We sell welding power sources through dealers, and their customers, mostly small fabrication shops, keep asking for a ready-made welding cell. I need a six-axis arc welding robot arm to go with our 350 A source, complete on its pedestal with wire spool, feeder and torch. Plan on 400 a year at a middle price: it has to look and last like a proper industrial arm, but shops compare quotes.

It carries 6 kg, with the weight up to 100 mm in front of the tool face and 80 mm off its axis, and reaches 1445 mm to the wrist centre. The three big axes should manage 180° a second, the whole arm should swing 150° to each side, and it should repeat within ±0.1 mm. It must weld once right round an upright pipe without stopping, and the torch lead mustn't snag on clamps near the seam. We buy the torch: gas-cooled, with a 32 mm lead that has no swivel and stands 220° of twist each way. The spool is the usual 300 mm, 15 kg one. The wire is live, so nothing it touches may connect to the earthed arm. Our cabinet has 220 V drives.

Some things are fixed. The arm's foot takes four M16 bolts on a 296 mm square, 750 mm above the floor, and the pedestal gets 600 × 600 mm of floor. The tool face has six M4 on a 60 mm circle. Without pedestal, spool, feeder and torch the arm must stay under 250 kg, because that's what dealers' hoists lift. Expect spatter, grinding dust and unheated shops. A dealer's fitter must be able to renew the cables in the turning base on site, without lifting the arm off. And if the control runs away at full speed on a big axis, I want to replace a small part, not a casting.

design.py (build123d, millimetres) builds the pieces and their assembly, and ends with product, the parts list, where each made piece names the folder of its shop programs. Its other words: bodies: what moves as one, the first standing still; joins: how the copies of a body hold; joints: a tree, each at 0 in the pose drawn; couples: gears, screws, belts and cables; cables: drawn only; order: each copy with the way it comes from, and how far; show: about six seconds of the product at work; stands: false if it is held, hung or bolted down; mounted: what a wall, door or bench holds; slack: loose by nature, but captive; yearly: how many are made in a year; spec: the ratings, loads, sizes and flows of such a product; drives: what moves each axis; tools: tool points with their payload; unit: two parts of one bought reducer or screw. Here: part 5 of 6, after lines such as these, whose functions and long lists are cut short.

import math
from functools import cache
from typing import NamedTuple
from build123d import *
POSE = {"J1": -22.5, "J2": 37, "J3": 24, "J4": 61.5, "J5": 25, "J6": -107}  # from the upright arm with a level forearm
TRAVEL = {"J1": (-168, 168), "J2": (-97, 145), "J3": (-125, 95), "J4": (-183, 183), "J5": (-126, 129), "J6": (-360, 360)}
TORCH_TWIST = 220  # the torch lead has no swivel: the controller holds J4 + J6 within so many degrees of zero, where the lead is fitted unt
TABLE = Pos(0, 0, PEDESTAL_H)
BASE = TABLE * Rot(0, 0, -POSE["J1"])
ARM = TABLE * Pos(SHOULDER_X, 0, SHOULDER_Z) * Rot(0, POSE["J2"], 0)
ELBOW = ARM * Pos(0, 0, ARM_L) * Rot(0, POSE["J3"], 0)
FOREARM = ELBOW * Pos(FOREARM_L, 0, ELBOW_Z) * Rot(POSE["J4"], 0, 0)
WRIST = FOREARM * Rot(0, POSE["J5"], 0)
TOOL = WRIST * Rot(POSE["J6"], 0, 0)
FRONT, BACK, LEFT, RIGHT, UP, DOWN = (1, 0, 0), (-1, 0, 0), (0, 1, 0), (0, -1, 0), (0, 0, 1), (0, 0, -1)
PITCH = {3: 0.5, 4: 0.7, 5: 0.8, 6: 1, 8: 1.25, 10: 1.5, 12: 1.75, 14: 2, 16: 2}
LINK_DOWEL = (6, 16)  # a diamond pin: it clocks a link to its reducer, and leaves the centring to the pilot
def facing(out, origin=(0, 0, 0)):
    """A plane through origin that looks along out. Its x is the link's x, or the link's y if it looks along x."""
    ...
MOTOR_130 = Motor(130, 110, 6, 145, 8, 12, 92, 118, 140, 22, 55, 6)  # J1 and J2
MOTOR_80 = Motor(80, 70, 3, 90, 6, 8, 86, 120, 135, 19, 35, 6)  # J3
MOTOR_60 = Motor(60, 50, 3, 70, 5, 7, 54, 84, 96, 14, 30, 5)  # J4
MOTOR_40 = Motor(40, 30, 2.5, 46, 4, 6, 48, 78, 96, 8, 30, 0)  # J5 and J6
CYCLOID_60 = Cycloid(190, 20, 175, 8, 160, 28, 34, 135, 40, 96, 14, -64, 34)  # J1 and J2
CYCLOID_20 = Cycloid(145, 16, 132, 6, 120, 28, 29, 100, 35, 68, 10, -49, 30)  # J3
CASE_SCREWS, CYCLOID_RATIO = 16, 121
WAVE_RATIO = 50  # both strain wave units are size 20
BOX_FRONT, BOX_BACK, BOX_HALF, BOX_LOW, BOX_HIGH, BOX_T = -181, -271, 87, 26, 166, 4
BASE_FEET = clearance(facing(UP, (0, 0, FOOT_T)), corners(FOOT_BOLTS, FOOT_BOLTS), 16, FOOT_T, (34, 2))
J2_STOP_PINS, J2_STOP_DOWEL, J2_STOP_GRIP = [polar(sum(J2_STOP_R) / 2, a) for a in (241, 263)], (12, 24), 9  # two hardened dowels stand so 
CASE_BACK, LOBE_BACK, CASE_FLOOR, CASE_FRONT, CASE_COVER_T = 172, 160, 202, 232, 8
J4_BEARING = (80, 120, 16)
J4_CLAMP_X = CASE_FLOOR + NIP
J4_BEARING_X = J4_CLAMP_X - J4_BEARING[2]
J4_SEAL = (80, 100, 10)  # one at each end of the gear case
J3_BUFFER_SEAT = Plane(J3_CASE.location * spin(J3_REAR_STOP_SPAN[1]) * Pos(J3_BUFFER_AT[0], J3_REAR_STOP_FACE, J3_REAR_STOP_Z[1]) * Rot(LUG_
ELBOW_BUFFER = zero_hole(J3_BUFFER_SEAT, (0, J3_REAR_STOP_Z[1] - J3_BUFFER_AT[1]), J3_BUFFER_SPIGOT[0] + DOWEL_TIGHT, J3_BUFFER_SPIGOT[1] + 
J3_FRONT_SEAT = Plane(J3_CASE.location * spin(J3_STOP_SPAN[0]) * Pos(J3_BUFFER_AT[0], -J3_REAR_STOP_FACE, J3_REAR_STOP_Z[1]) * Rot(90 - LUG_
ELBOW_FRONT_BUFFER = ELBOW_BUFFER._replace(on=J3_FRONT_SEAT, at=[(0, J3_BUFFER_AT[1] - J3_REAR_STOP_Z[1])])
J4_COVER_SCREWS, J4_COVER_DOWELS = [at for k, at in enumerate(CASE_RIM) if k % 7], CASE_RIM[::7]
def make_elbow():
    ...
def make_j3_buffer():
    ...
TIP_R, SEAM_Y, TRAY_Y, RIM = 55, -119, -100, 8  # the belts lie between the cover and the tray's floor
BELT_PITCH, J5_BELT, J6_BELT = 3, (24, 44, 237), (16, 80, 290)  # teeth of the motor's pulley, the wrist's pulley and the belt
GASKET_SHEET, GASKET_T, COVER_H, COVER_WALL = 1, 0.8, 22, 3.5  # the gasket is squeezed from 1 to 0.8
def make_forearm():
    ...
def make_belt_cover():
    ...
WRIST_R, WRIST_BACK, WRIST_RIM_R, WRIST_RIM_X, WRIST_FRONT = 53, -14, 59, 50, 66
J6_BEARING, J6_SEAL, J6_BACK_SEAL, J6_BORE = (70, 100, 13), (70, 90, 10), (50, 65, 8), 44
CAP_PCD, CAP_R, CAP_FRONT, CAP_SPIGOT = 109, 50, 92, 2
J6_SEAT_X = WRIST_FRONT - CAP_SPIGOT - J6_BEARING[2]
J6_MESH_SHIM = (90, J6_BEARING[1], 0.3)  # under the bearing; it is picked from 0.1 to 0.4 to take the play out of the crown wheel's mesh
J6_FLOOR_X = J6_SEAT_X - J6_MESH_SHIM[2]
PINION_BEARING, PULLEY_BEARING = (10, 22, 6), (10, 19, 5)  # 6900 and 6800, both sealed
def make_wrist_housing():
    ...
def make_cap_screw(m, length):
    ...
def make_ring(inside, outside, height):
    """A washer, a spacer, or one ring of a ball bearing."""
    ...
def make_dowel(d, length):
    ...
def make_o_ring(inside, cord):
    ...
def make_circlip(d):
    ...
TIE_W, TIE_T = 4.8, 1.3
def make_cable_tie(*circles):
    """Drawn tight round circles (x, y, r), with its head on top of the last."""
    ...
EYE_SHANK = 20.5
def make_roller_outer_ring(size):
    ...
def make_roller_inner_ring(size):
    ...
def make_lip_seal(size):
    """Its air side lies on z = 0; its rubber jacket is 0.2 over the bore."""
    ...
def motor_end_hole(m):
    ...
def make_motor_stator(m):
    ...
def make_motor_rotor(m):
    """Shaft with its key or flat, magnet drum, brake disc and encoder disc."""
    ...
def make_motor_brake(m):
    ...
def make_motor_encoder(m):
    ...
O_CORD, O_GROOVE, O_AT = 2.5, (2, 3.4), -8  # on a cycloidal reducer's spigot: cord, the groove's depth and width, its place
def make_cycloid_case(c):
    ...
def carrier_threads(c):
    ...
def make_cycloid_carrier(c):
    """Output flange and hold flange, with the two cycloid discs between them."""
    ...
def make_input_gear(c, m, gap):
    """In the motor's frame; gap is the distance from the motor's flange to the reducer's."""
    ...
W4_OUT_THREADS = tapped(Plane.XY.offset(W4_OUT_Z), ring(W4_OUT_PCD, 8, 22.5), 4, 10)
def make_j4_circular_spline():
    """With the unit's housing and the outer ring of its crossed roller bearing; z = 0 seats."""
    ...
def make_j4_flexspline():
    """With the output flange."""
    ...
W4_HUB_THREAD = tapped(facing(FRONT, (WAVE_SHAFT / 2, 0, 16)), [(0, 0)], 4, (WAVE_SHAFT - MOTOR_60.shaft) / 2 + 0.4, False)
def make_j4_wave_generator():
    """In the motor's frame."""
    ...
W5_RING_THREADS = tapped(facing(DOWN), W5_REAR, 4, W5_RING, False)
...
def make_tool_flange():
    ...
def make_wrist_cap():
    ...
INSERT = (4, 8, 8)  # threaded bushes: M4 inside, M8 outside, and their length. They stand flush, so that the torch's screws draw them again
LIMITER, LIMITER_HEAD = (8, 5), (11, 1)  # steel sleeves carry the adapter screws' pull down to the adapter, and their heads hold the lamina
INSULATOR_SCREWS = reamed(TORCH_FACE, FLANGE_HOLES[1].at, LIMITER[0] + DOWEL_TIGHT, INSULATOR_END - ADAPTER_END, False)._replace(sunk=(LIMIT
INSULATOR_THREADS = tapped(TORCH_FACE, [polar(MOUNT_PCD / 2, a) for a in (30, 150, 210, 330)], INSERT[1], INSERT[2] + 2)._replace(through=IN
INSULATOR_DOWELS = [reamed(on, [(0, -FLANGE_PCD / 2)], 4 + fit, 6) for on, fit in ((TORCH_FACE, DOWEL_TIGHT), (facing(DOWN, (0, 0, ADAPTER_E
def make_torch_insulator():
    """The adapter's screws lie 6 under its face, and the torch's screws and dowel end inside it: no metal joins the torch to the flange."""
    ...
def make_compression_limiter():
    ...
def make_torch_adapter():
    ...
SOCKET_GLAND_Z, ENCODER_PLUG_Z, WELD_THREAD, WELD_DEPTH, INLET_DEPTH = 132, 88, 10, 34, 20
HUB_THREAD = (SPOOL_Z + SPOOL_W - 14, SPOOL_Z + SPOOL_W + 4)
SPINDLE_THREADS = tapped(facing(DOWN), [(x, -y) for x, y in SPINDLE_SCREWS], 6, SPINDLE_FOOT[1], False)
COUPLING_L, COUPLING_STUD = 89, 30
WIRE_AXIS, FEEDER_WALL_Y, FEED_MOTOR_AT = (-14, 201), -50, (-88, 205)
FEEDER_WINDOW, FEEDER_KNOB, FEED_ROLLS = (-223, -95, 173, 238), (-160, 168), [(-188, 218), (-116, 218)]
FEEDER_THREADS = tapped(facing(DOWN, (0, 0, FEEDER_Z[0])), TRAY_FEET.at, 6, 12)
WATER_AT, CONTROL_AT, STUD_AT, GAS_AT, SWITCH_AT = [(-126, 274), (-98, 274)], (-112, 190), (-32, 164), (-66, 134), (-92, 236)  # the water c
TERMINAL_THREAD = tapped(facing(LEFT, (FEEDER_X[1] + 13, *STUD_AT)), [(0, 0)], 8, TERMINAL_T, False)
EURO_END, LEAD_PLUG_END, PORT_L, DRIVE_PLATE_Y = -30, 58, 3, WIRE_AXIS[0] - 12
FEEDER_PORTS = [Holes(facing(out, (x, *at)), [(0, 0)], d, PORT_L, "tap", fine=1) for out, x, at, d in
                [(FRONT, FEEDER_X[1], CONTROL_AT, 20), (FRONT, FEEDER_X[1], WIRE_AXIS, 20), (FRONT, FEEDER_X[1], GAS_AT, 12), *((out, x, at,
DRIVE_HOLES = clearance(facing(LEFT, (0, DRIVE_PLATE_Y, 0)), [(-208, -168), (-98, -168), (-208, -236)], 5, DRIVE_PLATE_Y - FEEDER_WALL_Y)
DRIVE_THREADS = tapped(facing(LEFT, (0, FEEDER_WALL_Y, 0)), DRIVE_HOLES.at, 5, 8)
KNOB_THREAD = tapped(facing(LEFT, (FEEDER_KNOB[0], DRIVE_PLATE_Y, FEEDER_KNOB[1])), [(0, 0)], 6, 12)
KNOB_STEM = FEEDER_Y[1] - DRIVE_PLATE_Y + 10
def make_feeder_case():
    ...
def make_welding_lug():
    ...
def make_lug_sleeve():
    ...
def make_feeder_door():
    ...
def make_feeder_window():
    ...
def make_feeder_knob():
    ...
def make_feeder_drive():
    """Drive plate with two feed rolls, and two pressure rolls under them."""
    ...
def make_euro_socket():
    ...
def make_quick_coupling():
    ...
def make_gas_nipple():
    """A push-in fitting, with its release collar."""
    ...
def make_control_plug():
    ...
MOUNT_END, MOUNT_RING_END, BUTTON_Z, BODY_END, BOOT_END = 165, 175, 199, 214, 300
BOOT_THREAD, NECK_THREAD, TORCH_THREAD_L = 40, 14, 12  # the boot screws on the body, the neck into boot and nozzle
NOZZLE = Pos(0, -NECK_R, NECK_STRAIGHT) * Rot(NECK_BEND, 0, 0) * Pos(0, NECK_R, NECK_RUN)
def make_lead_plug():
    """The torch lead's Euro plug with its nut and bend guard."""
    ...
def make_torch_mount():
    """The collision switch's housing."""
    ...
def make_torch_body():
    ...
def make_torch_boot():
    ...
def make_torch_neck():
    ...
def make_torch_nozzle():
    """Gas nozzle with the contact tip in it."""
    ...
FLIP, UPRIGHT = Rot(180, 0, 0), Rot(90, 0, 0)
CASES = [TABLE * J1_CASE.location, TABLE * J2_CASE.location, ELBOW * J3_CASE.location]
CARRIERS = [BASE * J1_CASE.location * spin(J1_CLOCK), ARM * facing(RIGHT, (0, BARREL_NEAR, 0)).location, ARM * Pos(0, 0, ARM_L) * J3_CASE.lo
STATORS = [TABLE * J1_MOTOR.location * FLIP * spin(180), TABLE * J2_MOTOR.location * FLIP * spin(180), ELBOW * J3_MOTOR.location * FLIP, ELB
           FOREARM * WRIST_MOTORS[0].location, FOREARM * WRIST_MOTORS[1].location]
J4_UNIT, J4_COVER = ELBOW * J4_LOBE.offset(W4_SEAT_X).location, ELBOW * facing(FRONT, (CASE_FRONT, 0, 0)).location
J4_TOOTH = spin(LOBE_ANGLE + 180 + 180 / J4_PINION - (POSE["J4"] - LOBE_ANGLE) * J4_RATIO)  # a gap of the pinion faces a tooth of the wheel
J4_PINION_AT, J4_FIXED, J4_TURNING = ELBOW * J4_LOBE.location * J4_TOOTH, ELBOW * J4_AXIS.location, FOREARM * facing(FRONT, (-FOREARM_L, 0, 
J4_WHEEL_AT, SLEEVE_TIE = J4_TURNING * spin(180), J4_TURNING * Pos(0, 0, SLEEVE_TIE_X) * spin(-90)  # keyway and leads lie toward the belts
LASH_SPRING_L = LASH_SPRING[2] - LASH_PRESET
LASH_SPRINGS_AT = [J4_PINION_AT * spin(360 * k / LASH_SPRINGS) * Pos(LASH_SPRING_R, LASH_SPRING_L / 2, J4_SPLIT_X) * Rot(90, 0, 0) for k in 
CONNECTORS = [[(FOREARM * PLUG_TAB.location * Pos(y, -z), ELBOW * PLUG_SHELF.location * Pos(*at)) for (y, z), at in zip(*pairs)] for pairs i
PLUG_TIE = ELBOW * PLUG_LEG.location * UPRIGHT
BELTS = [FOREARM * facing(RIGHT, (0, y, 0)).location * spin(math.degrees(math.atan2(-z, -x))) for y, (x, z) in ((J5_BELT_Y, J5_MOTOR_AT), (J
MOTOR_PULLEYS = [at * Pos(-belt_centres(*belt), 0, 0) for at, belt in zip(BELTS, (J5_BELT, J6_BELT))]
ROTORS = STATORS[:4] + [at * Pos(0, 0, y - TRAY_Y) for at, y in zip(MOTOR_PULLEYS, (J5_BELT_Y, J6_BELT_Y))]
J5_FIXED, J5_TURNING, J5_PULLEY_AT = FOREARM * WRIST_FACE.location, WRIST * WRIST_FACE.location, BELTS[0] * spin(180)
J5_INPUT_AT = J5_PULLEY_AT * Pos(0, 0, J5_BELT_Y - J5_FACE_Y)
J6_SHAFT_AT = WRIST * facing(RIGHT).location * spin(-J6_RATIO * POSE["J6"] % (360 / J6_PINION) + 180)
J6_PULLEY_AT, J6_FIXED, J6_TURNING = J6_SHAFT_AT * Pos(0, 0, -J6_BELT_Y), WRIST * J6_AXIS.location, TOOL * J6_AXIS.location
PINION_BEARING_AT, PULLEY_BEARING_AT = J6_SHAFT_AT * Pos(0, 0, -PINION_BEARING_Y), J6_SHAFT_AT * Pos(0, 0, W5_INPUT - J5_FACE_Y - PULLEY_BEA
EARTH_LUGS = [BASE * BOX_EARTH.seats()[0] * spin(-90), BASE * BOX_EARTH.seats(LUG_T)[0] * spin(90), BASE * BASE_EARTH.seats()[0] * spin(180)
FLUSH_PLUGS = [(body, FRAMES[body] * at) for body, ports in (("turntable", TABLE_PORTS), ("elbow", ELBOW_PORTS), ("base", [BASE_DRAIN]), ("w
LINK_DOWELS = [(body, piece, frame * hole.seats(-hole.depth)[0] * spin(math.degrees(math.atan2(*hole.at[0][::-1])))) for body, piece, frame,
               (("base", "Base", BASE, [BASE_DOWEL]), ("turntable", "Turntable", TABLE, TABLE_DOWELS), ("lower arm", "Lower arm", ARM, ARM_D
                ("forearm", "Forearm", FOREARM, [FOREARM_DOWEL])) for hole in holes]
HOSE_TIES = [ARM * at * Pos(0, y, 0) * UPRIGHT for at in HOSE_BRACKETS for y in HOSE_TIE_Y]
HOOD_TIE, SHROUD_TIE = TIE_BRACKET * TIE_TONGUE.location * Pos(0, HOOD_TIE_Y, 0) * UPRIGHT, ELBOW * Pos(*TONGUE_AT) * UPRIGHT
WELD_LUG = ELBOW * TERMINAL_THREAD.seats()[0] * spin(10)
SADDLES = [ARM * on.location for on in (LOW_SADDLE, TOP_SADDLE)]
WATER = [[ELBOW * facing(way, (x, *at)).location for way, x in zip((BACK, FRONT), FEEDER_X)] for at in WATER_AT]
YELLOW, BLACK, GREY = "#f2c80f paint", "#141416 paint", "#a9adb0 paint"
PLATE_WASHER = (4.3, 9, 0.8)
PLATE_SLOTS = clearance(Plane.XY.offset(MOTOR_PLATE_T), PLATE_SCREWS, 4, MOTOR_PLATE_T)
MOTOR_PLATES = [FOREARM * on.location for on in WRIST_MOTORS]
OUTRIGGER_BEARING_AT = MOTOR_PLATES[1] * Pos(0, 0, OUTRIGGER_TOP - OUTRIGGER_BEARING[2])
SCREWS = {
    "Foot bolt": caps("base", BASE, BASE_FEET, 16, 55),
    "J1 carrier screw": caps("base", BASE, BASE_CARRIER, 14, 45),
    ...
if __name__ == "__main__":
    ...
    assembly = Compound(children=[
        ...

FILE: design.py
        *[at * make_saddle() for at in SADDLES],  # Saddle
        *[ARM * at * make_hose_bracket() for at in HOSE_BRACKETS],  # Hose bracket
        *[at * make_cable_tie(*HOSE_BUNDLE) for at in HOSE_TIES],  # Hose tie

        ELBOW * make_elbow(),  # Elbow housing-1
        *[ELBOW * hole.seats()[0] * make_j3_buffer() for hole in (ELBOW_BUFFER, ELBOW_FRONT_BUFFER)],  # J3 buffer
        CASES[2] * make_cycloid_case(CYCLOID_20),  # J3 reducer case-1
        CARRIERS[2] * make_cycloid_carrier(CYCLOID_20),  # J3 reducer carrier-1
        CASES[2] * Pos(0, 0, O_AT) * make_o_ring(CYCLOID_20.spigot - 2 * O_GROOVE[0], O_CORD),  # J3 reducer O-ring-1
        ROTORS[2] * make_input_gear(CYCLOID_20, MOTOR_80, -CYCLOID_20.motor_z),  # J3 input gear-1
        STATORS[2] * make_motor_stator(MOTOR_80),  # J3 motor stator-1
        ROTORS[2] * make_motor_rotor(MOTOR_80),  # J3 motor rotor-1
        STATORS[2] * make_motor_brake(MOTOR_80),  # J3 motor brake-1
        STATORS[2] * make_motor_encoder(MOTOR_80),  # J3 motor encoder-1
        STATORS[3] * make_j4_motor_plate(),  # J4 motor plate-1
        STATORS[3] * make_motor_stator(MOTOR_60),  # J4 motor stator-1
        ROTORS[3] * make_motor_rotor(MOTOR_60),  # J4 motor rotor-1
        STATORS[3] * make_motor_brake(MOTOR_60),  # J4 motor brake-1
        STATORS[3] * make_motor_encoder(MOTOR_60),  # J4 motor encoder-1
        ROTORS[3] * make_j4_wave_generator(),  # J4 wave generator-1
        J4_UNIT * make_j4_circular_spline(),  # J4 circular spline-1
        J4_UNIT * J4_TOOTH * make_j4_flexspline(),  # J4 flexspline-1
        J4_PINION_AT * make_j4_pinion(),  # J4 pinion-1
        J4_PINION_AT * make_j4_lash_gear(),  # J4 lash gear-1
        *[at * make_ring(*LASH_SPRING[:2], LASH_SPRING_L) for at in LASH_SPRINGS_AT],  # Lash spring
        J4_PINION_AT * Pos(0, 0, LASH_GROOVE_X) * make_circlip(LASH_BORE),  # Lash circlip-1
        J4_PINION_AT * J4_PINION_PINS.seats(SPRING_PIN_L - J4_PINION_PINS.depth)[0] * make_spring_pin_pin(),  # Lash pin-1
        J4_FIXED * Pos(0, 0, J4_BEARING_X) * make_roller_outer_ring(J4_BEARING),  # J4 bearing outer ring-1
        J4_TURNING * Pos(0, 0, J4_BEARING_X) * make_roller_inner_ring(J4_BEARING),  # J4 bearing inner ring-1
        J4_FIXED * Pos(0, 0, J4_CLAMP_X) * make_j4_clamp_ring(),  # J4 clamp ring-1
        J4_WHEEL_AT * make_j4_wheel(),  # J4 wheel-1
        J4_TURNING * make_guide_sleeve(),  # Guide sleeve-1
        SLEEVE_TIE * make_cable_tie(*SLEEVE_BUNDLE),  # Sleeve tie-1
        J4_WHEEL_AT * make_j4_inner_clamp(),  # J4 inner clamp-1
        J4_FIXED * Pos(0, 0, CASE_BACK) * make_lip_seal(J4_SEAL),  # J4 rear seal-1
        J4_COVER * make_j4_cover(),  # J4 cover-1
        *[J4_COVER * Pos(*at, -6) * make_dowel(4, 12) for at in J4_COVER_DOWELS],  # J4 cover dowel
        J4_COVER * J4_COVER_SEATS[0].on.location * FLIP * make_lip_seal(J4_SEAL),  # J4 seal-1
        ELBOW * make_plug_bracket(),  # Plug bracket-1
        PLUG_TIE * make_cable_tie(*PLUG_BUNDLE),  # Plug tie-1
        ELBOW * make_shroud(),  # Shroud-1
        SHROUD_TIE * make_cable_tie(*SHROUD_BUNDLE),  # Shroud tie-1
        ELBOW * make_feeder_rail(),  # Feeder rail-1
        ELBOW * make_feeder_tray(),  # Feeder tray-1
        *[ELBOW * Pos(*at, TRAY_TOP) * make_insulator() for at in FEEDER_FEET],  # Insulator
        *[ELBOW * at * make_insulating_cup() for at in TRAY_FEET.seats()],  # Insulating cup
        *[ELBOW * at * make_ring(*FEEDER_WASHER) for at in TRAY_FEET.seats(CUP_FLOOR)],  # Feeder washer
        ELBOW * make_feeder_case(),  # Feeder case-1
        ELBOW * make_feeder_door(),  # Feeder door-1
        ELBOW * make_feeder_window(),  # Feeder window-1
        ELBOW * make_feeder_knob(),  # Feeder knob-1
        ELBOW * make_feeder_drive(),  # Feeder drive-1
        *[ELBOW * at * make_cap_screw(5, 30) for at in DRIVE_HOLES.seats()],  # Feeder drive screw
        ELBOW * make_euro_socket(),  # Euro socket-1
        WELD_LUG * make_welding_lug(),  # Welding lug-1
        WELD_LUG * make_lug_sleeve(),  # Lug sleeve-1
        *[at * make_quick_coupling() for at in WATER[0]],  # Water feed coupling
        *[at * make_quick_coupling() for at in WATER[1]],  # Water return coupling
        ELBOW * facing(FRONT, (FEEDER_X[1], *CONTROL_AT)).location * make_control_plug(),  # Control plug-1
        ELBOW * facing(FRONT, (FEEDER_X[1], *GAS_AT)).location * make_gas_nipple(),  # Gas nipple-1
        ELBOW * facing(FRONT, (EURO_END, *WIRE_AXIS)).location * make_lead_plug(),  # Torch lead plug-1

        FOREARM * make_forearm(),  # Forearm-1
        FOREARM * facing(FRONT, (GROMMET_X, 0, 0)).location * make_lead_grommet(),  # Lead grommet-1
        FOREARM * make_plug_plate(),  # Plug plate-1
        *[at * make_wrist_connector(0, 0) for at in CONNECTORS[0][0]],  # J5 power connector
        *[at * make_wrist_connector(0, 1) for at in CONNECTORS[0][1]],  # J5 encoder connector
        *[at * make_wrist_connector(1, 0) for at in CONNECTORS[1][0]],  # J6 power connector
        *[at * make_wrist_connector(1, 1) for at in CONNECTORS[1][1]],  # J6 encoder connector
        FOREARM * facing(RIGHT, (0, SEAM_Y + (GASKET_SHEET - GASKET_T) / 2, 0)).location * make_belt_gasket(),  # Belt gasket-1
        FOREARM * make_belt_cover(),  # Belt cover-1
        *[at * make_wrist_motor_plate() for at in MOTOR_PLATES],  # Wrist motor plate
        *[at * seat * make_ring(*PLATE_WASHER) for at in MOTOR_PLATES for seat in PLATE_SLOTS.seats()],  # Motor plate washer
        MOTOR_PLATES[1] * make_j6_outrigger(),  # J6 outrigger-1
        OUTRIGGER_BEARING_AT * make_ring(15, 17.9, 5),  # Outrigger bearing inner ring-1
        OUTRIGGER_BEARING_AT * make_ring(18, 24, 5),  # Outrigger bearing outer ring-1
        *[at * make_motor_stator(MOTOR_40) for at in STATORS[4:]],  # Wrist motor stator
        *[at * make_motor_rotor(MOTOR_40) for at in ROTORS[4:]],  # Wrist motor rotor
        *[at * make_motor_brake(MOTOR_40) for at in STATORS[4:]],  # Wrist motor brake
        *[at * make_motor_encoder(MOTOR_40) for at in STATORS[4:]],  # Wrist motor encoder
        MOTOR_PULLEYS[0] * make_pulley(J5_PULLEYS[0]),  # J5 motor pulley-1
        MOTOR_PULLEYS[1] * make_pulley(J6_PULLEYS[0]),  # J6 motor pulley-1
        J5_PULLEY_AT * make_pulley(J5_PULLEYS[1]),  # J5 pulley-1
        J6_PULLEY_AT * make_pulley(J6_PULLEYS[1]),  # J6 pulley-1
        BELTS[0] * make_belt(J5_BELT),  # J5 belt-1
        BELTS[1] * make_belt(J6_BELT),  # J6 belt-1
        J5_FIXED * make_j5_circular_spline(),  # J5 circular spline-1
        J5_TURNING * make_j5_flexspline(),  # J5 flexspline-1
        J5_INPUT_AT * make_j5_wave_generator(),  # J5 wave generator-1

        WRIST * make_wrist_housing(),  # Wrist housing-1
        J6_SHAFT_AT * make_j6_pinion_shaft(),  # J6 pinion shaft-1
        J6_SHAFT_AT * J6_KEY_SEAT.location * make_parallel_key(),  # J6 pulley key-1
        J6_SHAFT_AT * Pos(0, 0, J6_PINION_Z[1]) * make_ring(*J6_SHIM),  # Pinion shim-1
        PINION_BEARING_AT * make_ring(10, 13.8, 6),  # Pinion bearing inner ring-1
        PINION_BEARING_AT * make_ring(13.9, 22, 6),  # Pinion bearing outer ring-1
        J6_SHAFT_AT * Pos(0, 0, J6_GROOVE_Z) * make_circlip(PINION_BEARING[0]),  # Pinion circlip-1
        PULLEY_BEARING_AT * make_ring(10, 12.9, 5),  # Pulley bearing inner ring-1
        PULLEY_BEARING_AT * make_ring(13, 19, 5),  # Pulley bearing outer ring-1
        J6_FIXED * Pos(0, 0, J6_FLOOR_X) * make_ring(*J6_MESH_SHIM),  # J6 mesh shim-1
        J6_FIXED * Pos(0, 0, J6_SEAT_X) * make_roller_outer_ring(J6_BEARING),  # J6 bearing outer ring-1
        J6_TURNING * Pos(0, 0, J6_SEAT_X) * make_roller_inner_ring(J6_BEARING),  # J6 bearing inner ring-1
        J6_TURNING * make_j6_crown_wheel(),  # J6 crown wheel-1
        J6_TURNING * make_tool_flange(),  # Tool flange-1
        J6_FIXED * make_wrist_cap(),  # Wrist cap-1
        J6_FIXED * Pos(0, 0, CAP_FRONT) * FLIP * make_lip_seal(J6_SEAL),  # J6 front seal-1
        J6_FIXED * Pos(0, 0, WRIST_BACK) * make_lip_seal(J6_BACK_SEAL),  # J6 rear seal-1
        J6_TURNING * FLANGE_HOLES[2].seats(-6)[0] * make_dowel(4, 24),  # Flange dowel-1
        J6_TURNING * make_torch_adapter(),  # Torch adapter-1
        J6_TURNING * make_torch_insulator(),  # Torch insulator-1
        *[J6_TURNING * at * make_compression_limiter() for at in INSULATOR_SCREWS.seats()],  # Compression limiter
        *[J6_TURNING * at * make_ring(*INSERT) for at in INSULATOR_THREADS.seats(-INSERT[2])],  # Thread insert
        J6_TURNING * INSULATOR_DOWELS[0].seats(-6)[0] * make_dowel(4, 12),  # Torch dowel-1
        J6_TURNING * make_torch_mount(),  # Torch mount-1
        J6_TURNING * make_torch_body(),  # Torch body-1
        J6_TURNING * make_torch_boot(),  # Torch boot-1
        J6_TURNING * make_torch_neck(),  # Torch neck-1
        J6_TURNING * NOZZLE * make_torch_nozzle(),  # Torch nozzle-1

        *SCREWS["Foot bolt"].placed,  # Foot bolt
        *SCREWS["J1 carrier screw"].placed,  # J1 carrier screw
        *SCREWS["J1 stop screw"].placed,  # J1 stop screw
        *SCREWS["Lower loop screw"].placed,  # Lower loop screw
        *SCREWS["Box post screw"].placed,  # Box post screw
        *SCREWS["Box screw"].placed,  # Box screw
        *SCREWS["Right lid screw"].placed,  # Right lid screw
        *SCREWS["Left lid screw"].placed,  # Left lid screw
        *SCREWS["Power socket screw"].placed,  # Power socket screw
        *SCREWS["Encoder socket screw"].placed,  # Encoder socket screw
        *SCREWS["Board screw"].placed,  # Board screw
        *SCREWS["Battery screw"].placed,  # Battery screw
        *SCREWS["Box earth screw"].placed,  # Box earth screw
        *SCREWS["Base earth screw"].placed,  # Base earth screw
        *SCREWS["J1 case screw"].placed,  # J1 case screw
        *SCREWS["J2 case screw"].placed,  # J2 case screw
        *SCREWS["J1 motor screw"].placed,  # J1 motor screw
        *SCREWS["J2 motor screw"].placed,  # J2 motor screw
        *SCREWS["J2 stop bolt"].placed,  # J2 stop bolt
        *SCREWS["Dog screw"].placed,  # Dog screw
        *SCREWS["Upper loop screw"].placed,  # Upper loop screw
        *SCREWS["Hood screw"].placed,  # Hood screw
        *SCREWS["Tie bracket screw"].placed,  # Tie bracket screw
        *SCREWS["Spool bracket screw"].placed,  # Spool bracket screw
        *SCREWS["Spindle screw"].placed,  # Spindle screw
        *SCREWS["Guard screw"].placed,  # Guard screw
        *SCREWS["Conduit arm screw"].placed,  # Conduit arm screw
        *SCREWS["J1 gear screw"].placed,  # J1 gear screw
        *SCREWS["J2 gear screw"].placed,  # J2 gear screw
        *SCREWS["J3 gear screw"].placed,  # J3 gear screw
        *SCREWS["J2 carrier screw"].placed,  # J2 carrier screw
        *SCREWS["J3 carrier screw"].placed,  # J3 carrier screw
        *SCREWS["Arm earth screw"].placed,  # Arm earth screw
        *SCREWS["Harness plate screw"].placed,  # Harness plate screw
        *SCREWS["Saddle screw"].placed,  # Saddle screw
        *SCREWS["Hose bracket screw"].placed,  # Hose bracket screw
        *SCREWS["J3 case screw"].placed,  # J3 case screw
        *SCREWS["J3 motor screw"].placed,  # J3 motor screw
        *SCREWS["J4 ring screw"].placed,  # J4 ring screw
        *SCREWS["J4 reducer screw"].placed,  # J4 reducer screw
        *SCREWS["J4 cover screw"].placed,  # J4 cover screw
        *SCREWS["J4 plate screw"].placed,  # J4 plate screw
        *SCREWS["J4 motor screw"].placed,  # J4 motor screw
        *SCREWS["Shroud screw"].placed,  # Shroud screw
        *SCREWS["Plug bracket screw"].placed,  # Plug bracket screw
        *SCREWS["Rail screw"].placed,  # Rail screw
        *SCREWS["Right tray screw"].placed,  # Right tray screw
        *SCREWS["Left tray screw"].placed,  # Left tray screw
        *SCREWS["Feeder screw"].placed,  # Feeder screw
        *SCREWS["Welding lug bolt"].placed,  # Welding lug bolt
        *SCREWS["J4 pinion screw"].placed,  # J4 pinion screw
        *SCREWS["J4 generator screw"].placed,  # J4 generator screw
        *SCREWS["Forearm screw"].placed,  # Forearm screw
        *SCREWS["Holding screw"].placed,  # Holding screw
        *SCREWS["J5 reducer screw"].placed,  # J5 reducer screw
        *SCREWS["J5 motor screw"].placed,  # J5 motor screw
        *SCREWS["J6 motor screw"].placed,  # J6 motor screw
        *SCREWS["Motor plate screw"].placed,  # Motor plate screw
        *SCREWS["Outrigger screw"].placed,  # Outrigger screw
        *SCREWS["Plug plate screw"].placed,  # Plug plate screw
        *SCREWS["Belt cover screw"].placed,  # Belt cover screw
        *SCREWS["J5 motor pulley screw"].placed,  # J5 motor pulley screw
        *SCREWS["J6 motor pulley screw"].placed,  # J6 motor pulley screw
        *SCREWS["J5 pulley screw"].placed,  # J5 pulley screw
        *SCREWS["J6 pulley screw"].placed,  # J6 pulley screw
        *SCREWS["Wrist rear screw"].placed,  # Wrist rear screw
        *SCREWS["Wrist front screw"].placed,  # Wrist front screw
        *SCREWS["Wrist cap screw"].placed,  # Wrist cap screw
        *SCREWS["Crown wheel screw"].placed,  # Crown wheel screw
        *SCREWS["Adapter screw"].placed,  # Adapter screw
        *SCREWS["Torch screw"].placed,  # Torch screw
    ])


# ---------------------------------------------------------------- the product
def made(folder, material, finish, **more):
    return {"folder": folder, "material": material, "finish": finish, **more}


def unit(name, material, finish, grams, *holes, **more):
    threads = [thread for table in holes for thread in table.threads()]
    return {"bought": name, "material": material, "finish": finish, "grams": grams, **({"threads": threads} if threads else {}), **more}


def thread(male, d, pitch, a, b):
    return [{"male": male, "d": d, "pitch": pitch, "from": list(a), "to": list(b)}]


def torch_thread(male, d, z, frame=Location()):
    return thread(male, d, 1, *((frame * Pos(0, 0, end)).position for end in (z, z + TORCH_THREAD_L)))


def motor(prefix, m, rating, grams, finish=BLACK):
    name = f"AC servo motor {m.size} flange, 220 V {rating}, 3000 rpm rated, {4500 if m.size > 80 else 6000} at most, with 24 V spring brake and absolute encoder"
    return {f"{prefix} motor stator": unit(name, "steel", finish, grams[0]), f"{prefix} motor rotor": unit(name, "steel", "ground steel", grams[1], *[motor_end_hole(m)] * (m.size >= 80)),
            f"{prefix} motor brake": unit(name, "steel", BLACK, grams[2]), f"{prefix} motor encoder": unit(name, "aluminium", BLACK, grams[3])}


def pulley(p, grams):
    return unit(f"flanged HTD 3M pulley {'with' if p.hub else 'without'} hub, {p.teeth} teeth, {BELT_W} mm belt, bore {p.bore}{' with keyway' * p.keyed}", "aluminium 6061", "aluminium", grams, p.screw)


def belt(teeth, grams):
    return unit(f"timing belt round-tooth 3 mm, {BELT_W} wide, endless, {teeth * BELT_PITCH} long, {teeth} teeth", "rubber", "black rubber", grams)


def seal(size, grams):
    return unit("rotary shaft seal {} x {} x {}, type A, nbr".format(*size), "rubber NBR", "black rubber", grams)


def roller_bearing(prefix, size, grams):
    name = "crossed roller bearing {} x {} x {}, split outer ring, sealed".format(*size)
    return {f"{prefix} bearing {side} ring": unit(name, "bearing steel", "ground steel", g) for side, g in zip(("outer", "inner"), grams)}


STEEL, STRONG_STEEL, SHEET, ALLOY, CAST_ALLOY, GEAR_STEEL = "mild steel S235", "structural steel S355", "steel DC01", "aluminium 6061-T6", "aluminium A356", "case-hardening steel 16MnCr5"
TOUGH_STEEL = "alloy steel 42CrMo4"
MAIN_REDUCER, J3_REDUCER = (f"cycloidal reducer {CYCLOID_RATIO}:1, {torque} N m rated, with main bearings and input gear" for torque in (600, 167))
J4_REDUCER, J5_REDUCER = (f"strain wave reducer size 20, {WAVE_RATIO}:1, {kind} unit with crossed roller bearing" for kind in ("cup", "sealed, greased for life, hollow hat"))
FEEDER, TORCH = "four-roll robot wire feeder 24 V 80 W with gas valve", "gas-cooled robot MIG torch 350 A with collision switch"
TIES = ["Loop tie", "Hood tie", "Hose tie", "Shroud tie", "Sleeve tie", "Plug tie"]
CONNECTOR_NAMES = {f"{axis} {lead} connector": f"snap-in {lead} connector, 6 poles, {rating}, coding {coding}, socket and plug"
                   for axis, coding in (("J5", "A"), ("J6", "B")) for lead, rating in (("power", "250 V 5 A"), ("encoder", "30 V 1 A, screened"))}
WRIST_CONNECTORS, ELBOW_CONNECTORS = ([f"{name}-{k}" for name in CONNECTOR_NAMES] for k in (1, 2))
SPOOL_HUB, WIRE = "D300 spool hub with friction brake", "D300 spool of 1.2 mm welding wire, 15 kg"

PIECES = {
    "Foot plate": made("foot_plate", STEEL, BLACK), "Column": made("column", STEEL, BLACK), "Top plate": made("top_plate", STEEL, BLACK), "Gusset": made("gusset", STEEL, BLACK),
    "Base": made("base", "cast iron", BLACK), "J1 stop": made("j1_stop", STRONG_STEEL, "blackened steel"), "Connector box": made("connector_box", STEEL, BLACK), "Box lid": made("box_lid", SHEET, BLACK),
    "Battery board": made("battery_board", "FR4", "green plastic"),
    "Turntable": made("turntable", "ductile iron", YELLOW), "Stop dog": made("stop_dog", TOUGH_STEEL, "blackened steel"), "J2 stop": made("j2_stop", STEEL, YELLOW), "Hood": made("hood", STEEL, YELLOW),
    "Tie bracket": made("tie_bracket", STEEL, BLACK), "Spool bracket": made("spool_bracket", STEEL, BLACK), "Conduit arm": made("conduit_arm", STEEL, BLACK),
    "Lower arm": made("lower_arm", "ductile iron", YELLOW), "Lower harness plate": made("lower_harness_plate", STEEL, BLACK), "Upper harness plate": made("upper_harness_plate", STEEL, BLACK),
    "Hose bracket": made("hose_bracket", STEEL, GREY),
    "Elbow housing": made("elbow_housing", CAST_ALLOY, YELLOW), "J4 motor plate": made("j4_motor_plate", ALLOY, YELLOW), "J4 pinion": made("j4_pinion", GEAR_STEEL, "ground steel"),
    "J4 lash gear": made("j4_lash_gear", GEAR_STEEL, "ground steel"), "J4 wheel": made("j4_wheel", GEAR_STEEL, "ground steel"), "J4 clamp ring": made("j4_clamp_ring", STEEL, "blackened steel"), "J4 inner clamp": made("j4_inner_clamp", TOUGH_STEEL, "ground steel"),
    "Guide sleeve": made("guide_sleeve", "acetal (POM)", "black plastic"),
    "J4 cover": made("j4_cover", ALLOY, YELLOW), "Shroud": made("shroud", STRONG_STEEL, BLACK), "Feeder rail": made("feeder_rail", STEEL, BLACK), "Feeder tray": made("feeder_tray", SHEET, BLACK),
    "Insulator": made("insulator", "acetal (POM)", "#e6e0c0 plastic"), "Insulating cup": made("insulating_cup", "acetal (POM)", "#e6e0c0 plastic"), "J3 buffer": made("j3_buffer", "aluminium 1050-H14", "aluminium"),
    "Forearm": made("forearm", CAST_ALLOY, YELLOW), "Belt cover": made("belt_cover", CAST_ALLOY, YELLOW), "Belt gasket": made("belt_gasket", "rubber NBR", "black rubber"),
    "Lead grommet": made("lead_grommet", "foam", "black rubber"), "Wrist motor plate": made("wrist_motor_plate", STEEL, "zinc steel"),
    "Wrist housing": made("wrist_housing", CAST_ALLOY, YELLOW), "J6 pinion shaft": made("j6_pinion_shaft", GEAR_STEEL, "ground steel"), "J6 crown wheel": made("j6_crown_wheel", GEAR_STEEL, "ground steel"),
    "Tool flange": made("tool_flange", TOUGH_STEEL, "ground steel"), "Wrist cap": made("wrist_cap", ALLOY, YELLOW), "Torch adapter": made("torch_adapter", ALLOY, "aluminium"),
    "Torch insulator": made("torch_insulator", "phenolic laminate", "#303236 plastic"), "Conduit bush": made("conduit_bush", "acetal (POM)", "black plastic"),
    "Stop buffer": made("stop_buffer", "rubber NBR", "black rubber"), "Loop bracket": made("loop_bracket", STEEL, BLACK), "Loop hanger": made("loop_hanger", STEEL, BLACK), "Box post": made("box_post", STEEL, "blackened steel"),
    "Lid gasket": made("lid_gasket", "foam", "black rubber"), "Duct gasket": made("duct_gasket", "foam", "black rubber"),
    "Plug plate": made("plug_plate", SHEET, "zinc steel"), "Plug bracket": made("plug_bracket", SHEET, BLACK), "J6 outrigger": made("j6_outrigger", ALLOY, "aluminium"),

    **motor("Main", MOTOR_130, "2 kW 6.4 N m", (5200, 2100, 1400, 300)), **motor("J3", MOTOR_80, "750 W 2.4 N m", (2100, 750, 800, 150)),
    **motor("J4", MOTOR_60, "200 W 0.64 N m", (700, 250, 450, 80), "aluminium"), **motor("Wrist", MOTOR_40, "100 W 0.32 N m", (330, 110, 210, 40)),
    "Main reducer case": unit(MAIN_REDUCER, "alloy steel", YELLOW, 3400), "Main reducer carrier": unit(MAIN_REDUCER, "alloy steel", "ground steel", 5900, carrier_threads(CYCLOID_60)),
    "J1 input gear": unit(MAIN_REDUCER, "alloy steel", "ground steel", 380), "J2 input gear": unit(MAIN_REDUCER, "alloy steel", "ground steel", 230),
    "J3 reducer case": unit(J3_REDUCER, "alloy steel", YELLOW, 1800), "J3 reducer carrier": unit(J3_REDUCER, "alloy steel", "ground steel", 2900, carrier_threads(CYCLOID_20)),
    "J3 input gear": unit(J3_REDUCER, "alloy steel", "ground steel", 140),
    "Main reducer O-ring": {"bought": "ORING 156x2.5"}, "J3 reducer O-ring": {"bought": "ORING 116x2.5"},
    "J4 circular spline": unit(J4_REDUCER, "alloy steel", "ground steel", 620), "J4 flexspline": unit(J4_REDUCER, "alloy steel", "ground steel", 330, W4_OUT_THREADS),
    "J4 wave generator": unit(J4_REDUCER, "alloy steel", "ground steel", 120, W4_HUB_THREAD),
    "J5 circular spline": unit(J5_REDUCER, "alloy steel", "ground steel", 560, W5_BODY_THREADS), "J5 flexspline": unit(J5_REDUCER, "alloy steel", YELLOW, 520, W5_RING_THREADS),
    "J5 wave generator": unit(J5_REDUCER, "alloy steel", "ground steel", 220),
    **roller_bearing("J4", J4_BEARING, (402, 298)), **roller_bearing("J6", J6_BEARING, (200, 150)),
    **{f"{name} bearing {side} ring": {"bought": f"BEARING {size}"} for name, size in (("Pinion", 6900), ("Pulley", 6800), ("Outrigger", 6802)) for side in ("inner", "outer")},
    "J4 seal": seal(J4_SEAL, 62), "J4 rear seal": seal(J4_SEAL, 62), "J6 front seal": seal(J6_SEAL, 55), "J6 rear seal": seal(J6_BACK_SEAL, 24),
    "J5 motor pulley": pulley(J5_PULLEYS[0], 11), "J5 pulley": pulley(J5_PULLEYS[1], 25), "J6 motor pulley": pulley(J6_PULLEYS[0], 14), "J6 pulley": pulley(J6_PULLEYS[1], 140),
    "J5 belt": belt(J5_BELT[2], 14), "J6 belt": belt(J6_BELT[2], 17),
    "J6 pulley key": unit("parallel key DIN6885 A {0} x {0} x {1}, steel C45".format(*J6_KEY), "steel C45", "steel", 1.1),
    "J6 mesh shim": unit("shim ring {} x {} x {}".format(*J6_MESH_SHIM), "steel", "steel", 3.5),
    "Pinion shim": unit("shim ring 10 x 13 x 1", "steel", "steel", 0.4), "Pinion circlip": unit("shaft circlip DIN 471 10 x 1", "spring steel", "blackened steel", 0.3, flexible=True),
    "Lash circlip": unit("shaft circlip DIN 471 25 x 1.2", "spring steel", "blackened steel", 1.9, flexible=True),
    "Lash pin": unit("slotted spring pin ISO 8752 4 x 16, heavy duty, 11.24 kN", "spring steel", "oiled spring steel", 0.933),
    "Lash spring": unit("die spring ISO 10243 extra heavy load, {1} x {2} free length, bore {0}, 36.8 N/mm".format(*LASH_SPRING), "spring steel", "yellow paint", 5),
    "Feeder washer": unit("large washer ISO7093 M6, 18 x 1.6, zinc steel", "steel", "zinc steel", 2.8),

    "Thread insert": unit("threaded insert M{}, outside M{}, {} long".format(*INSERT), "stainless steel 304", "steel", 2.2, threads=[t for male, d in ((True, INSERT[1]), (False, INSERT[0])) for t in thread(male, d, PITCH[d], (0, 0, 0), (0, 0, INSERT[2]))]),
    "Compression limiter": unit("headed compression limiter for M4, {} x {} under a head {} x {}, zinc steel".format(*LIMITER, *LIMITER_HEAD), "steel", "zinc steel", 2),
    **{name: unit(f"self-adhesive nylon wear tape, {LINER_T} thick", "PA6", "white plastic", grams, flexible=True) for name, grams in (("Drum liner", 60), ("Shelf liner", 5))},
    **{name: unit(title, "PA6", "white plastic", 3) for name, title in CONNECTOR_NAMES.items()},
    "Foot washer": {"bought": "ISO7089 M16"}, "Foot nut": {"bought": "ISO4032 M16"}, "Coupling nut": {"bought": "ISO4032 M12"}, "Coupling washer": {"bought": "ISO7089 M12"}, "Motor plate washer": {"bought": "ISO7089 M4"},
    "Guard washer": {"bought": "ISO7089 M5"},
    "J4 cover dowel": {"bought": "ISO2338 4x12"}, "Flange dowel": {"bought": "ISO2338 4x24"}, "Torch dowel": {"bought": "ISO2338 4x12"},
    "Link dowel": unit("diamond locating pin {} m6 x {}: a hardened and ground dowel pin with one half relieved".format(*LINK_DOWEL), "bearing steel", "ground steel", 2.7),
    "J2 stop dowel": unit("hardened dowel pin {} m6 x {}, steel, ISO 8734".format(*J2_STOP_DOWEL), "bearing steel", "ground steel", 21),
    "Eye bolt": unit("eye bolt DIN580 M12, 340 kg", "forged steel C15E", "zinc steel", 163, threads=thread(True, 12, 1.75, (0, 0, -EYE_SHANK), (0, 0, 0))),
    "Grease plug": unit("screw plug DIN908 M10x1, hexagon socket 5", STEEL, YELLOW, 7, threads=thread(True, 10, 1, (0, 0, 0), (0, 0, -8))),
    "Flush plug": unit("taper screw plug DIN906 M10x1, steel, hexagon socket 5", STEEL, YELLOW, 4, threads=thread(True, 10, 1, (0, 0, 0), (0, 0, -8))),
    "Welding lug": unit("tubular cable lug for M8, for 70 mm2, crimped on two 35 mm2 cables", "copper", "copper", 45),
    "Lug sleeve": unit("heat-shrink sleeve 24/8, 27 long", "LDPE", "#c8862a plastic", 1.2, flexible=True),
    "Earth lug": unit("insulated earth lug for M4, crimped on 4 mm2", "copper", "#d8c030 plastic", 2),
    **{name: unit(f"cable tie {TIE_W} x 250, nylon, 220 N", "PA6", "black plastic", 1.5, flexible=True) for name in TIES},
    "Saddle": unit("two-hole pipe saddle 32 mm", "steel", "blackened steel", 20), "Board spacer": unit("round spacer M3 x 5, bore 3.2, outside 6, nylon", "PA6", "white plastic", 0.2),
    "Power connector": unit("heavy-duty connector size 16B, 40 poles and earth, 250 V 16 A, socket and plug", "aluminium", "#8f9499 paint", 620),
    "Connector cap": unit("protective cover size 16B with four pins and a cord", "PA6", "#8f9499 plastic", 35),
    "Encoder connector": unit("circular connector M27, 28 poles, 50 V 8 A, screened, socket and plug", "brass", "chrome", 210),
    "Welding socket": unit("insulated panel socket for 70 to 95 mm2 welding cable, 13 mm pin, 400 A", "PA6", "black plastic", 160, threads=thread(True, 32, 1.5, (0, 0, 0), (0, 0, -WELD_THREAD))),
    "Socket nut": unit("lock nut M32 x 1.5", "PA6", "black plastic", 4, threads=thread(False, 32, 1.5, (0, 0, 0), (0, 0, 5))),
    **{name: unit(title, "brass", finish, grams, threads=thread(True, 12, 1, (0, 0, 0), (0, 0, -BOX_T))) for name, title, finish, grams in
       (("Gas inlet", f"bulkhead quick coupling for shielding gas, with a push-in end for tube {GAS_D} x {GAS_BORE}", "brass", 40), ("Control socket", "panel socket M12, A-coded, 12 poles, 30 V 1.5 A", "chrome", 20))},
    "Battery pack": unit("lithium battery pack 3.6 V 5.2 Ah with fuse, lead and plug, not rechargeable", "steel", "blue plastic", 42),
    "Battery holder": unit("clip holder for a pack of two cells side by side", "ABS", "black plastic", 6),
    "Spool guard": unit("clear guard for a D300 spool", "PC", "clear", 460), "Spool spindle": unit(SPOOL_HUB, "steel", "zinc steel", 430, SPINDLE_THREADS),
    "Spool hub": unit(SPOOL_HUB, "PA6", "black plastic", 190, threads=thread(True, 40, 3, (0, 0, HUB_THREAD[0]), (0, 0, HUB_THREAD[1]))),
    "Spool nut": unit("star nut M40 x 3 for a spool hub", "PA6", "black plastic", 50, threads=thread(False, 40, 3, (0, 0, HUB_THREAD[0]), (0, 0, HUB_THREAD[1]))),
    "Spool": unit(WIRE, "PS", "#2a2c30 plastic", 750), "Wire coil": unit(WIRE, "steel", "copper", 15000),
    "Conduit coupling": unit("quick coupling for wire conduit, M12 stud", "brass", "#e0662a paint", 150, threads=thread(True, 12, 1.75, (0, 0, 0), (0, 0, -COUPLING_STUD))),
    "Feeder case": unit(FEEDER, "steel", "#2b2c2f paint", 4300, FEEDER_THREADS, DRIVE_THREADS, TERMINAL_THREAD, *FEEDER_PORTS), "Feeder door": unit(FEEDER, "steel", "#1f5fc0 paint", 600), "Feeder window": unit(FEEDER, "PC", "clear", 20),
    "Feeder knob": unit(FEEDER, "PA6", "black plastic", 20, threads=thread(True, 6, 1, *((FEEDER_KNOB[0], y, FEEDER_KNOB[1]) for y in (DRIVE_PLATE_Y + 4, FEEDER_Y[1] - KNOB_STEM)))),
    "Feeder drive": unit(FEEDER, "aluminium", "aluminium", 1100, KNOB_THREAD), "Feeder drive screw": unit(FEEDER, "steel", "zinc steel", 6, threads=thread(True, 5, 0.8, (0, 0, -8), (0, 0, -30))),
    "Euro socket": unit(FEEDER, "brass", "brass", 200, threads=thread(True, 24, 1.5, (EURO_END, *WIRE_AXIS), (EURO_END + 12, *WIRE_AXIS)) + thread(True, 20, 1, *((FEEDER_X[1] - x, *WIRE_AXIS) for x in (0, PORT_L)))),
    **{name: unit(FEEDER, "brass", finish, grams, threads=thread(True, d, 1, (0, 0, 0), (0, 0, -PORT_L))) for name, finish, grams, d in
       (("Water feed coupling", "#2a56b8 plastic", 35, 12), ("Water return coupling", "#c8323c plastic", 35, 12), ("Control plug", "aluminium", 70, 20))},
    "Gas nipple": unit(f"push-in fitting M12 x 1 for tube {GAS_D} x {GAS_BORE}, straight, 10 bar", "brass", "brass", 15, threads=thread(True, 12, 1, (0, 0, 0), (0, 0, -PORT_L))),
    "Torch lead plug": unit(f"Euro plug of the through-arm torch lead, 350 A, for {TORCH_TWIST} degrees of twist each way", "PA6", "black plastic", 180, threads=thread(False, 24, 1.5, (0, 0, 0), (0, 0, 13))),
    "Torch mount": unit(TORCH, "aluminium", "#303236 paint", 560), "Torch body": unit(TORCH, "aluminium", "aluminium", 420, threads=torch_thread(True, BOOT_THREAD, BODY_END)),
    "Torch boot": unit(TORCH, "PA6", "black plastic", 260, threads=torch_thread(False, BOOT_THREAD, BODY_END) + torch_thread(False, NECK_THREAD, BOOT_END - TORCH_THREAD_L)),
    "Torch neck": unit(TORCH, "brass", "black plastic", 190, threads=torch_thread(True, NECK_THREAD, BOOT_END - TORCH_THREAD_L) + torch_thread(True, NECK_THREAD, 0, NOZZLE)),
    "Torch nozzle": unit(TORCH, "copper", "#b99a72 paint", 150, threads=torch_thread(False, NECK_THREAD, 0)),
    **{name: {"bought": f"{s.standard} M{s.m}x{s.length}", "finish": s.finish} for name, s in SCREWS.items()},
}
COUNT = {"Gusset": len(GUSSETS), "J3 buffer": 2, "Foot washer": 4, "Foot nut": 4, "Box lid": 2, "Board spacer": 2, "Grease plug": 2, "Saddle": 2, "Hose bracket": 2, "J4 cover dowel": 2, "Insulator": len(FEEDER_FEET),
         "Insulating cup": len(FEEDER_FEET), "Earth lug": len(EARTH_LUGS), "Flush plug": len(FLUSH_PLUGS), "Hose tie": len(HOSE_TIES), "Guard washer": len(GUARD_SCREWS),
         "Feeder drive screw": len(DRIVE_HOLES.at), "Water feed coupling": 2, "Water return coupling": 2, "Motor plate washer": 4, "Loop tie": 2, "Box post": 2, "Lid gasket": 2, "Conduit bush": 2,
         "Link dowel": len(LINK_DOWELS), "Lash spring": LASH_SPRINGS, "Feeder washer": len(FEEDER_FEET), **dict.fromkeys(CONNECTOR_NAMES, 2), "Thread insert": len(INSULATOR_THREADS.at),
         "Compression limiter": len(INSULATOR_SCREWS.at), "J2 stop dowel": len(J2_STOP_PINS), **{name: len(s.seats) for name, s in SCREWS.items()}}


def copies(*names):
    """All copies of each piece; a copy's or a group's name stands for itself."""
    return [copy for name in names for copy in ([f"{name}-{k + 1}" for k in range(COUNT.get(name, 1))] if name in PIECES else [name])]


def motor_parts(prefix, k=1, parts=("stator", "brake", "encoder")):
    return [f"{prefix} motor {part}-{k}" for part in parts]


MOTOR_NAMES = [("Main", 1), ("Main", 2), ("J3", 1), ("J4", 1), ("Wrist", 1), ("Wrist", 2)]
FEEDER_PARTS = [name for name, piece in PIECES.items() if piece.get("bought") == FEEDER]
TORCH_PARTS = [name for name, piece in PIECES.items() if piece.get("bought") == TORCH]
BODIES = {
    "base": ["Foot plate"], "cap": ["Connector cap"],
    "turntable": ["Turntable", "Main reducer case-1", "Main reducer case-2", "Main reducer O-ring-1", "Main reducer O-ring-2", *motor_parts("Main", 1), *motor_parts("Main", 2), "Stop dog", "J2 stop", "Eye bolt", "Hood",
                  "J2 stop dowel", "Loop hanger", "Loop tie-2", "Conduit bush", "Coupling washer", "Tie bracket", "Hood tie", "Spool bracket", "Guard washer", "Spool guard", "Spool spindle", "Conduit arm", "Conduit coupling", "Coupling nut"],
    "lower arm": ["Lower arm", "Main reducer carrier-2", "J3 reducer carrier", "Grease plug", "Lower harness plate", "Upper harness plate", "Saddle", "Hose bracket", "Hose tie", "Earth lug-4"],
    "elbow": ["Elbow housing", "J3 buffer", "J3 reducer case", "J3 reducer O-ring", *motor_parts("J3"), *motor_parts("J4"), "J4 motor plate", "J4 circular spline", "J4 bearing outer ring", "J4 clamp ring", "J4 cover", "J4 cover dowel",
              "J4 seal", "J4 rear seal", "Plug bracket", "Plug tie", *ELBOW_CONNECTORS, "Shroud", "Shroud tie", "Feeder rail", "Feeder tray", "Insulator", "Insulating cup", "Feeder washer", *FEEDER_PARTS, "Gas nipple", "Welding lug", "Lug sleeve", "Torch lead plug"],
    "forearm": ["Forearm", "J4 wheel", "J4 bearing inner ring", "J4 inner clamp", "Guide sleeve", "Lead grommet", "Belt cover", "Belt gasket", "Wrist motor plate-1", "Wrist motor plate-2", "Motor plate washer", *motor_parts("Wrist", 1),
                *motor_parts("Wrist", 2), "J5 belt", "J6 belt", "J5 circular spline", "Sleeve tie", "Plug plate", *WRIST_CONNECTORS, "J6 outrigger", "Outrigger bearing outer ring"],
    "wrist": ["Wrist housing", "J5 flexspline", "Pinion bearing outer ring", "J6 mesh shim", "J6 bearing outer ring", "Wrist cap", "J6 front seal", "J6 rear seal"],
    "flange": ["Tool flange", "J6 crown wheel", "J6 bearing inner ring", "Flange dowel", "Torch adapter", "Torch insulator", "Compression limiter", "Thread insert", "Torch dowel", *TORCH_PARTS],
    "J1 rotor": ["Main motor rotor-1", "J1 input gear"], "J2 rotor": ["Main motor rotor-2", "J2 input gear"], "J3 rotor": ["J3 motor rotor", "J3 input gear"],
    "J4 rotor": ["J4 motor rotor", "J4 wave generator"], "J4 pinion": ["J4 pinion", "J4 lash gear", "Lash spring", "Lash circlip", "Lash pin", "J4 flexspline"],
    "J5 rotor": ["Wrist motor rotor-1", "J5 motor pulley"], "J5 input": ["J5 wave generator", "J5 pulley", "Pulley bearing outer ring"],
    "J6 rotor": ["Wrist motor rotor-2", "J6 motor pulley", "Outrigger bearing inner ring"], "J6 shaft": ["J6 pinion shaft", "Pinion shim", "Pinion bearing inner ring", "Pinion circlip", "Pulley bearing inner ring", "J6 pulley", "J6 pulley key"],
    "spool": ["Spool hub", "Spool", "Wire coil", "Spool nut"],
}
for name, places in (("Flush plug", FLUSH_PLUGS), ("Link dowel", LINK_DOWELS)):
    for k, (body, *_) in enumerate(places):
        BODIES[body].append(f"{name}-{k + 1}")


def point(frame, at=(0, 0, 0)):
    return [round(v, 4) for v in (frame * Pos(*at)).position]


def way(frame, direction):
    return [round(v, 6) for v in ((frame * Pos(*direction)).position - frame.position).normalized()]


def way_by(frame, move):
    return [round(v, 4) for v in (frame * Pos(*move)).position - frame.position]


def hinge(name, on, moves, frame, axis, at=(0, 0, 0), **more):
    travel = {"range": [end - POSE[name] for end in TRAVEL[name]]} if name in TRAVEL else {}
    return {"name": name, "type": "hinge", "on": on, "moves": moves, "at": point(frame, at), "axis": way(frame, axis), **travel, **more}


def drive(k, rated, peak, speed, **more):
    return {"joint": f"J{k}", "by": motor_parts(*MOTOR_NAMES[k - 1], ("stator", "rotor")), "rated": rated, "peak": peak, "speed": speed, "brake": True, **more}


def put(names, frame=None, direction=UP, travel=60, **more):
    names = copies(*([names] if isinstance(names, str) else names))
    return {"put": names, **({"from": way(frame, direction), "travel": travel} if frame else {}), **more}


def drive_in(*names, travel=0):
    """Each set of screws goes in along its own axis."""
    return [put(name, SCREWS[name].seats[0], UP, travel or SCREWS[name].length + 2) for name in names]


def group(name, *steps):
    return {"group": name, "steps": list(steps)}


def whole_motor(k):
    return motor_parts(*MOTOR_NAMES[k], ("stator", "rotor", "brake", "encoder"))


def geared_motor(k):
    """A main axis's motor gets its input gear on the bench, and goes in with it."""
    axis = f"J{k + 1}"
    return [group(f"{axis} motor", put(whole_motor(k)), put(f"{axis} input gear", ROTORS[k]), *drive_in(f"{axis} gear screw")), put(f"@{axis} motor", STATORS[k], DOWN, 180), *drive_in(f"{axis} motor screw")]


def cycloid(axis, prefix, k, frame):
    return [group(f"{axis} reducer", put([f"{prefix} reducer case-{k}", f"{prefix} reducer carrier-{k}"]), put(f"{prefix} reducer O-ring-{k}", frame, DOWN, 30)),
            put(f"@{axis} reducer", frame, UP, 90), *drive_in(f"{axis} case screw")]


def dowels(*numbers):
    return [put(f"Link dowel-{k}", LINK_DOWELS[k - 1][2], UP, 20) for k in numbers]


def belt_motor(k, *more):
    axis = f"J{k + 5}"
    return [group(f"{axis} motor", put(whole_motor(k + 4)), put(f"Wrist motor plate-{k + 1}", STATORS[k + 4], UP, 40), *drive_in(f"{axis} motor screw"), *more, put(f"{axis} motor pulley", STATORS[k + 4], UP, 40),
                  *drive_in(f"{axis} motor pulley screw", travel=25)), put(f"@{axis} motor", FOREARM, RIGHT, 130)]


OUTRIGGER_STEPS = [put("J6 outrigger", FOREARM, RIGHT, 40), put(["Outrigger bearing inner ring", "Outrigger bearing outer ring"], FOREARM, RIGHT, 20), *drive_in("Outrigger screw")]
# The screws of reducers and gears are of grade 12.9, the others 8.8, and all go in with threadlocker. Flanges and caps that shut in grease get liquid sealant, and then the grease.
# The harness is laid as each joint is closed, before its saddles, hood and shroud. Threadlocker, sealant, grease and harness have no steps of their own
ORDER = [
    put("Foot plate"), put("Column", BASE), put("Top plate", BASE), *(put(f"Gusset-{k + 1}", BASE * at, (1, 1, 0)) for k, at in enumerate(GUSSETS)),
    group("turntable", put("Turntable"), *dowels(2, 3), *cycloid("J1", "Main", 1, CASES[0]), *cycloid("J2", "Main", 2, CASES[1]), put("Stop dog", TABLE, DOWN), *drive_in("Dog screw"),
          put("J2 stop dowel", CASES[1], UP, 30), put("J2 stop", CASES[1]), *drive_in("J2 stop bolt"), put("Eye bolt", TABLE, UP, 25)),
    group("base", put("Base"), *dowels(1), put("Stop buffer", BASE, UP, 70), put("J1 stop", BASE, UP, 110), *drive_in("J1 stop screw"),
          put("Drum liner", in_place="wound"), put("Shelf liner", BASE), put("@turntable", BASE, UP, 80), *drive_in("J1 carrier screw")),
    put("@base", BASE), *(put([f"Foot {piece}-{k + 1}"], path=[way_by(BASE, (0, 0, z)), way_by(BASE, (x, y, 0))]) for piece, z in (("bolt", 60), ("washer", -45), ("nut", -45)) for k, (x, y) in enumerate(BASE_FEET.at)),
    # The loop is drawn in from the dome's slot to the duct with a cord, and is renewed the same way, with only hood and box off.
    group("loop bracket", put("Loop bracket"), put("Loop tie-1", in_place="tied")), put("@loop bracket", BASE, BACK, 100), *drive_in("Lower loop screw"),
    group("loop hanger", put("Loop hanger"), put("Loop tie-2", in_place="tied")), put("@loop hanger", TABLE, UP, 110), *drive_in("Upper loop screw"),
    group("box", put("Connector box"), put("Power connector", BASE, BACK, 30), put("Encoder connector", BASE, BACK, 30), *drive_in("Power socket screw", "Encoder socket screw"),
          put(["Welding socket", "Gas inlet", "Control socket"], BASE, BACK, 40), put("Socket nut", BASE, FRONT, 100), put("Box post", BASE, FRONT, 100), *drive_in("Box post screw"),
          put("Board spacer", BASE, FRONT, 90), put("Battery board", BASE, FRONT, 90), put("Battery holder", BASE, FRONT, 90), put("Earth lug-1", BASE, FRONT, 50), put("Earth lug-2", BASE, FRONT, 50),
          *(put(name, path=[way_by(BASE, (0, 0, 25)), way_by(BASE, (100, 0, 0))]) for name in ("Board screw", "Battery screw", "Box earth screw"))),
    put("Earth lug-3", BASE, BACK, 20), *drive_in("Base earth screw"), put("Duct gasket", BASE, BACK), put("@box", BASE, BACK), *drive_in("Box screw"),
    put("Battery pack", path=[way_by(BASE, (0, 0, 14)), way_by(BASE, (0, -100, 0))]), *(put(f"{piece}-{k}", BASE, side) for piece in ("Lid gasket", "Box lid") for k, side in ((1, RIGHT), (2, LEFT))),
    *drive_in("Right lid screw", "Left lid screw"),
    *geared_motor(0), *geared_motor(1),
    group("lower arm", put("Lower arm"), *dowels(4, 5)), put("@lower arm", ARM, RIGHT), *drive_in("J2 carrier screw"),
    group("elbow", put("Elbow housing"), *dowels(6), put("J3 buffer-1", ELBOW * J3_BUFFER_SEAT.location, UP, 15), put("J3 buffer-2", ELBOW * J3_FRONT_SEAT.location, UP, 15), *cycloid("J3", "J3", 1, CASES[2]),
          put(["J4 circular spline", "J4 flexspline"], ELBOW, FRONT, 80), *drive_in("J4 reducer screw"),
          put(["J4 bearing outer ring", "J4 bearing inner ring"], ELBOW, FRONT), put("J4 clamp ring", ELBOW, FRONT), *drive_in("J4 ring screw"),
          # On the bench the pinion sits on two pegs by its screw holes, and a pin wrench winds the lash gear until the lash pin can be driven in.
          group("scissor gear", put("J4 pinion"), put("Lash spring", ELBOW, FRONT, 30), put("J4 lash gear", ELBOW, FRONT), put("Lash circlip", ELBOW, FRONT, 20), put("Lash pin", ELBOW, FRONT, 20)),
          put("@scissor gear", ELBOW, FRONT), *drive_in("J4 pinion screw", travel=30),
          put("J4 wheel", ELBOW, FRONT), put("J4 cover dowel", ELBOW, FRONT, 20),  # a tapered drift brings the halves' teeth into line while the wheel goes in
          group("J4 cover", put("J4 cover"), put("J4 seal", ELBOW, FRONT, 20)), put("@J4 cover", ELBOW, FRONT, 40), *drive_in("J4 cover screw"),
          group("J4 motor", put(whole_motor(3)), put("J4 wave generator", ELBOW, FRONT), *drive_in("J4 generator screw", travel=60), put("J4 motor plate", ELBOW, FRONT), *drive_in("J4 motor screw")),
          put("@J4 motor", ELBOW, BACK, 60), *drive_in("J4 plate screw"), *geared_motor(2)),
    put("@elbow", ARM, LEFT), *drive_in("J3 carrier screw"), put("Grease plug", ARM, RIGHT, 20),
    group("forearm", put("Forearm"), *dowels(7), put("Lead grommet", path=[way_by(FOREARM, (16, 0, 0)), way_by(FOREARM, (0, -80, 0))]),
          group("wrist", put("Wrist housing"), put("J6 rear seal", WRIST, BACK, 20), put("J6 mesh shim", WRIST, FRONT, 20),
                group("flange", put("Tool flange"), put(["J6 bearing outer ring", "J6 bearing inner ring"], TOOL, BACK, 90), put("J6 crown wheel", TOOL, BACK, 80), *drive_in("Crown wheel screw")),
                put("@flange", WRIST, FRONT, 90), group("cap", put("Wrist cap"), put("J6 front seal", WRIST, FRONT, 20)), put("@cap", WRIST, FRONT, 45), *drive_in("Wrist cap screw"),
                group("pinion", put("J6 pinion shaft"), put("Pinion shim", WRIST, RIGHT, 95), put(["Pinion bearing inner ring", "Pinion bearing outer ring"], WRIST, RIGHT, 95), put("Pinion circlip", WRIST, RIGHT, 90)),
                # The bearing is pressed in on the bench, where an anvil backs the hollow input shaft through the flexspline's bore. It then slides over the pinion shaft.
                group("J5 reducer", put(["J5 flexspline", "J5 circular spline", "J5 wave generator"]), put(["Pulley bearing inner ring", "Pulley bearing outer ring"], WRIST, RIGHT, 30)),
                put("@pinion", WRIST, RIGHT, 30), put("@J5 reducer", WRIST, RIGHT, 90), *drive_in("Wrist rear screw", "Wrist front screw")),
          put("@wrist", FOREARM, LEFT, 90), *drive_in("J5 reducer screw"), put("J5 pulley", FOREARM, RIGHT, 40), *drive_in("J5 pulley screw", travel=80),
          put("J6 pulley key", J6_SHAFT_AT, FRONT, 80), put("J6 pulley", FOREARM, RIGHT, 30), *drive_in("J6 pulley screw", travel=80),
          *belt_motor(1, *OUTRIGGER_STEPS), *belt_motor(0),  # the J6 motor's leads are laid in their channel before the J5 motor goes in under it
          group("plug plate", put("Plug plate"), put(WRIST_CONNECTORS, FOREARM, BACK, 20)), put("@plug plate", FOREARM, RIGHT, 65), *drive_in("Plug plate screw", travel=25),
          put("J5 belt", in_place="wound"), put("J6 belt", in_place="wound"),  # endless belts, laid over the pulleys while the motors are loose
          put("Motor plate washer", FOREARM, RIGHT, 20), *drive_in("Motor plate screw"), put("Belt gasket", FOREARM, RIGHT, 30), put("Belt cover", FOREARM, RIGHT, 30), *drive_in("Belt cover screw")),
    # The wrist's leads hang out of the forearm's root. Their plugs go through the open bore of the wheel, the sleeve then shuts the leads into the keyway, and inner clamp and seal follow over the plugs.
    put("@forearm", ELBOW, FRONT, 40), *drive_in("Holding screw"), put("Guide sleeve", ELBOW, BACK, 100), put("J4 inner clamp", ELBOW, BACK, 100), *drive_in("Forearm screw"), put("J4 rear seal", ELBOW, BACK, 100),
    put("Sleeve tie", in_place="tied"), put("Plug bracket", ELBOW, RIGHT, 40), *drive_in("Plug bracket screw"), put(ELBOW_CONNECTORS, ELBOW, UP, 20), put("Plug tie", in_place="tied"),
    *(put(f"Flush plug-{k + 1}", at, UP, 15) for k, (_, at) in enumerate(FLUSH_PLUGS)),
    put("Flange dowel", TOOL, FRONT, 30), put("Torch adapter", TOOL, FRONT, 30), group("torch insulator", put("Torch insulator"), put(["Compression limiter", "Thread insert", "Torch dowel"], TOOL, FRONT, 20)),
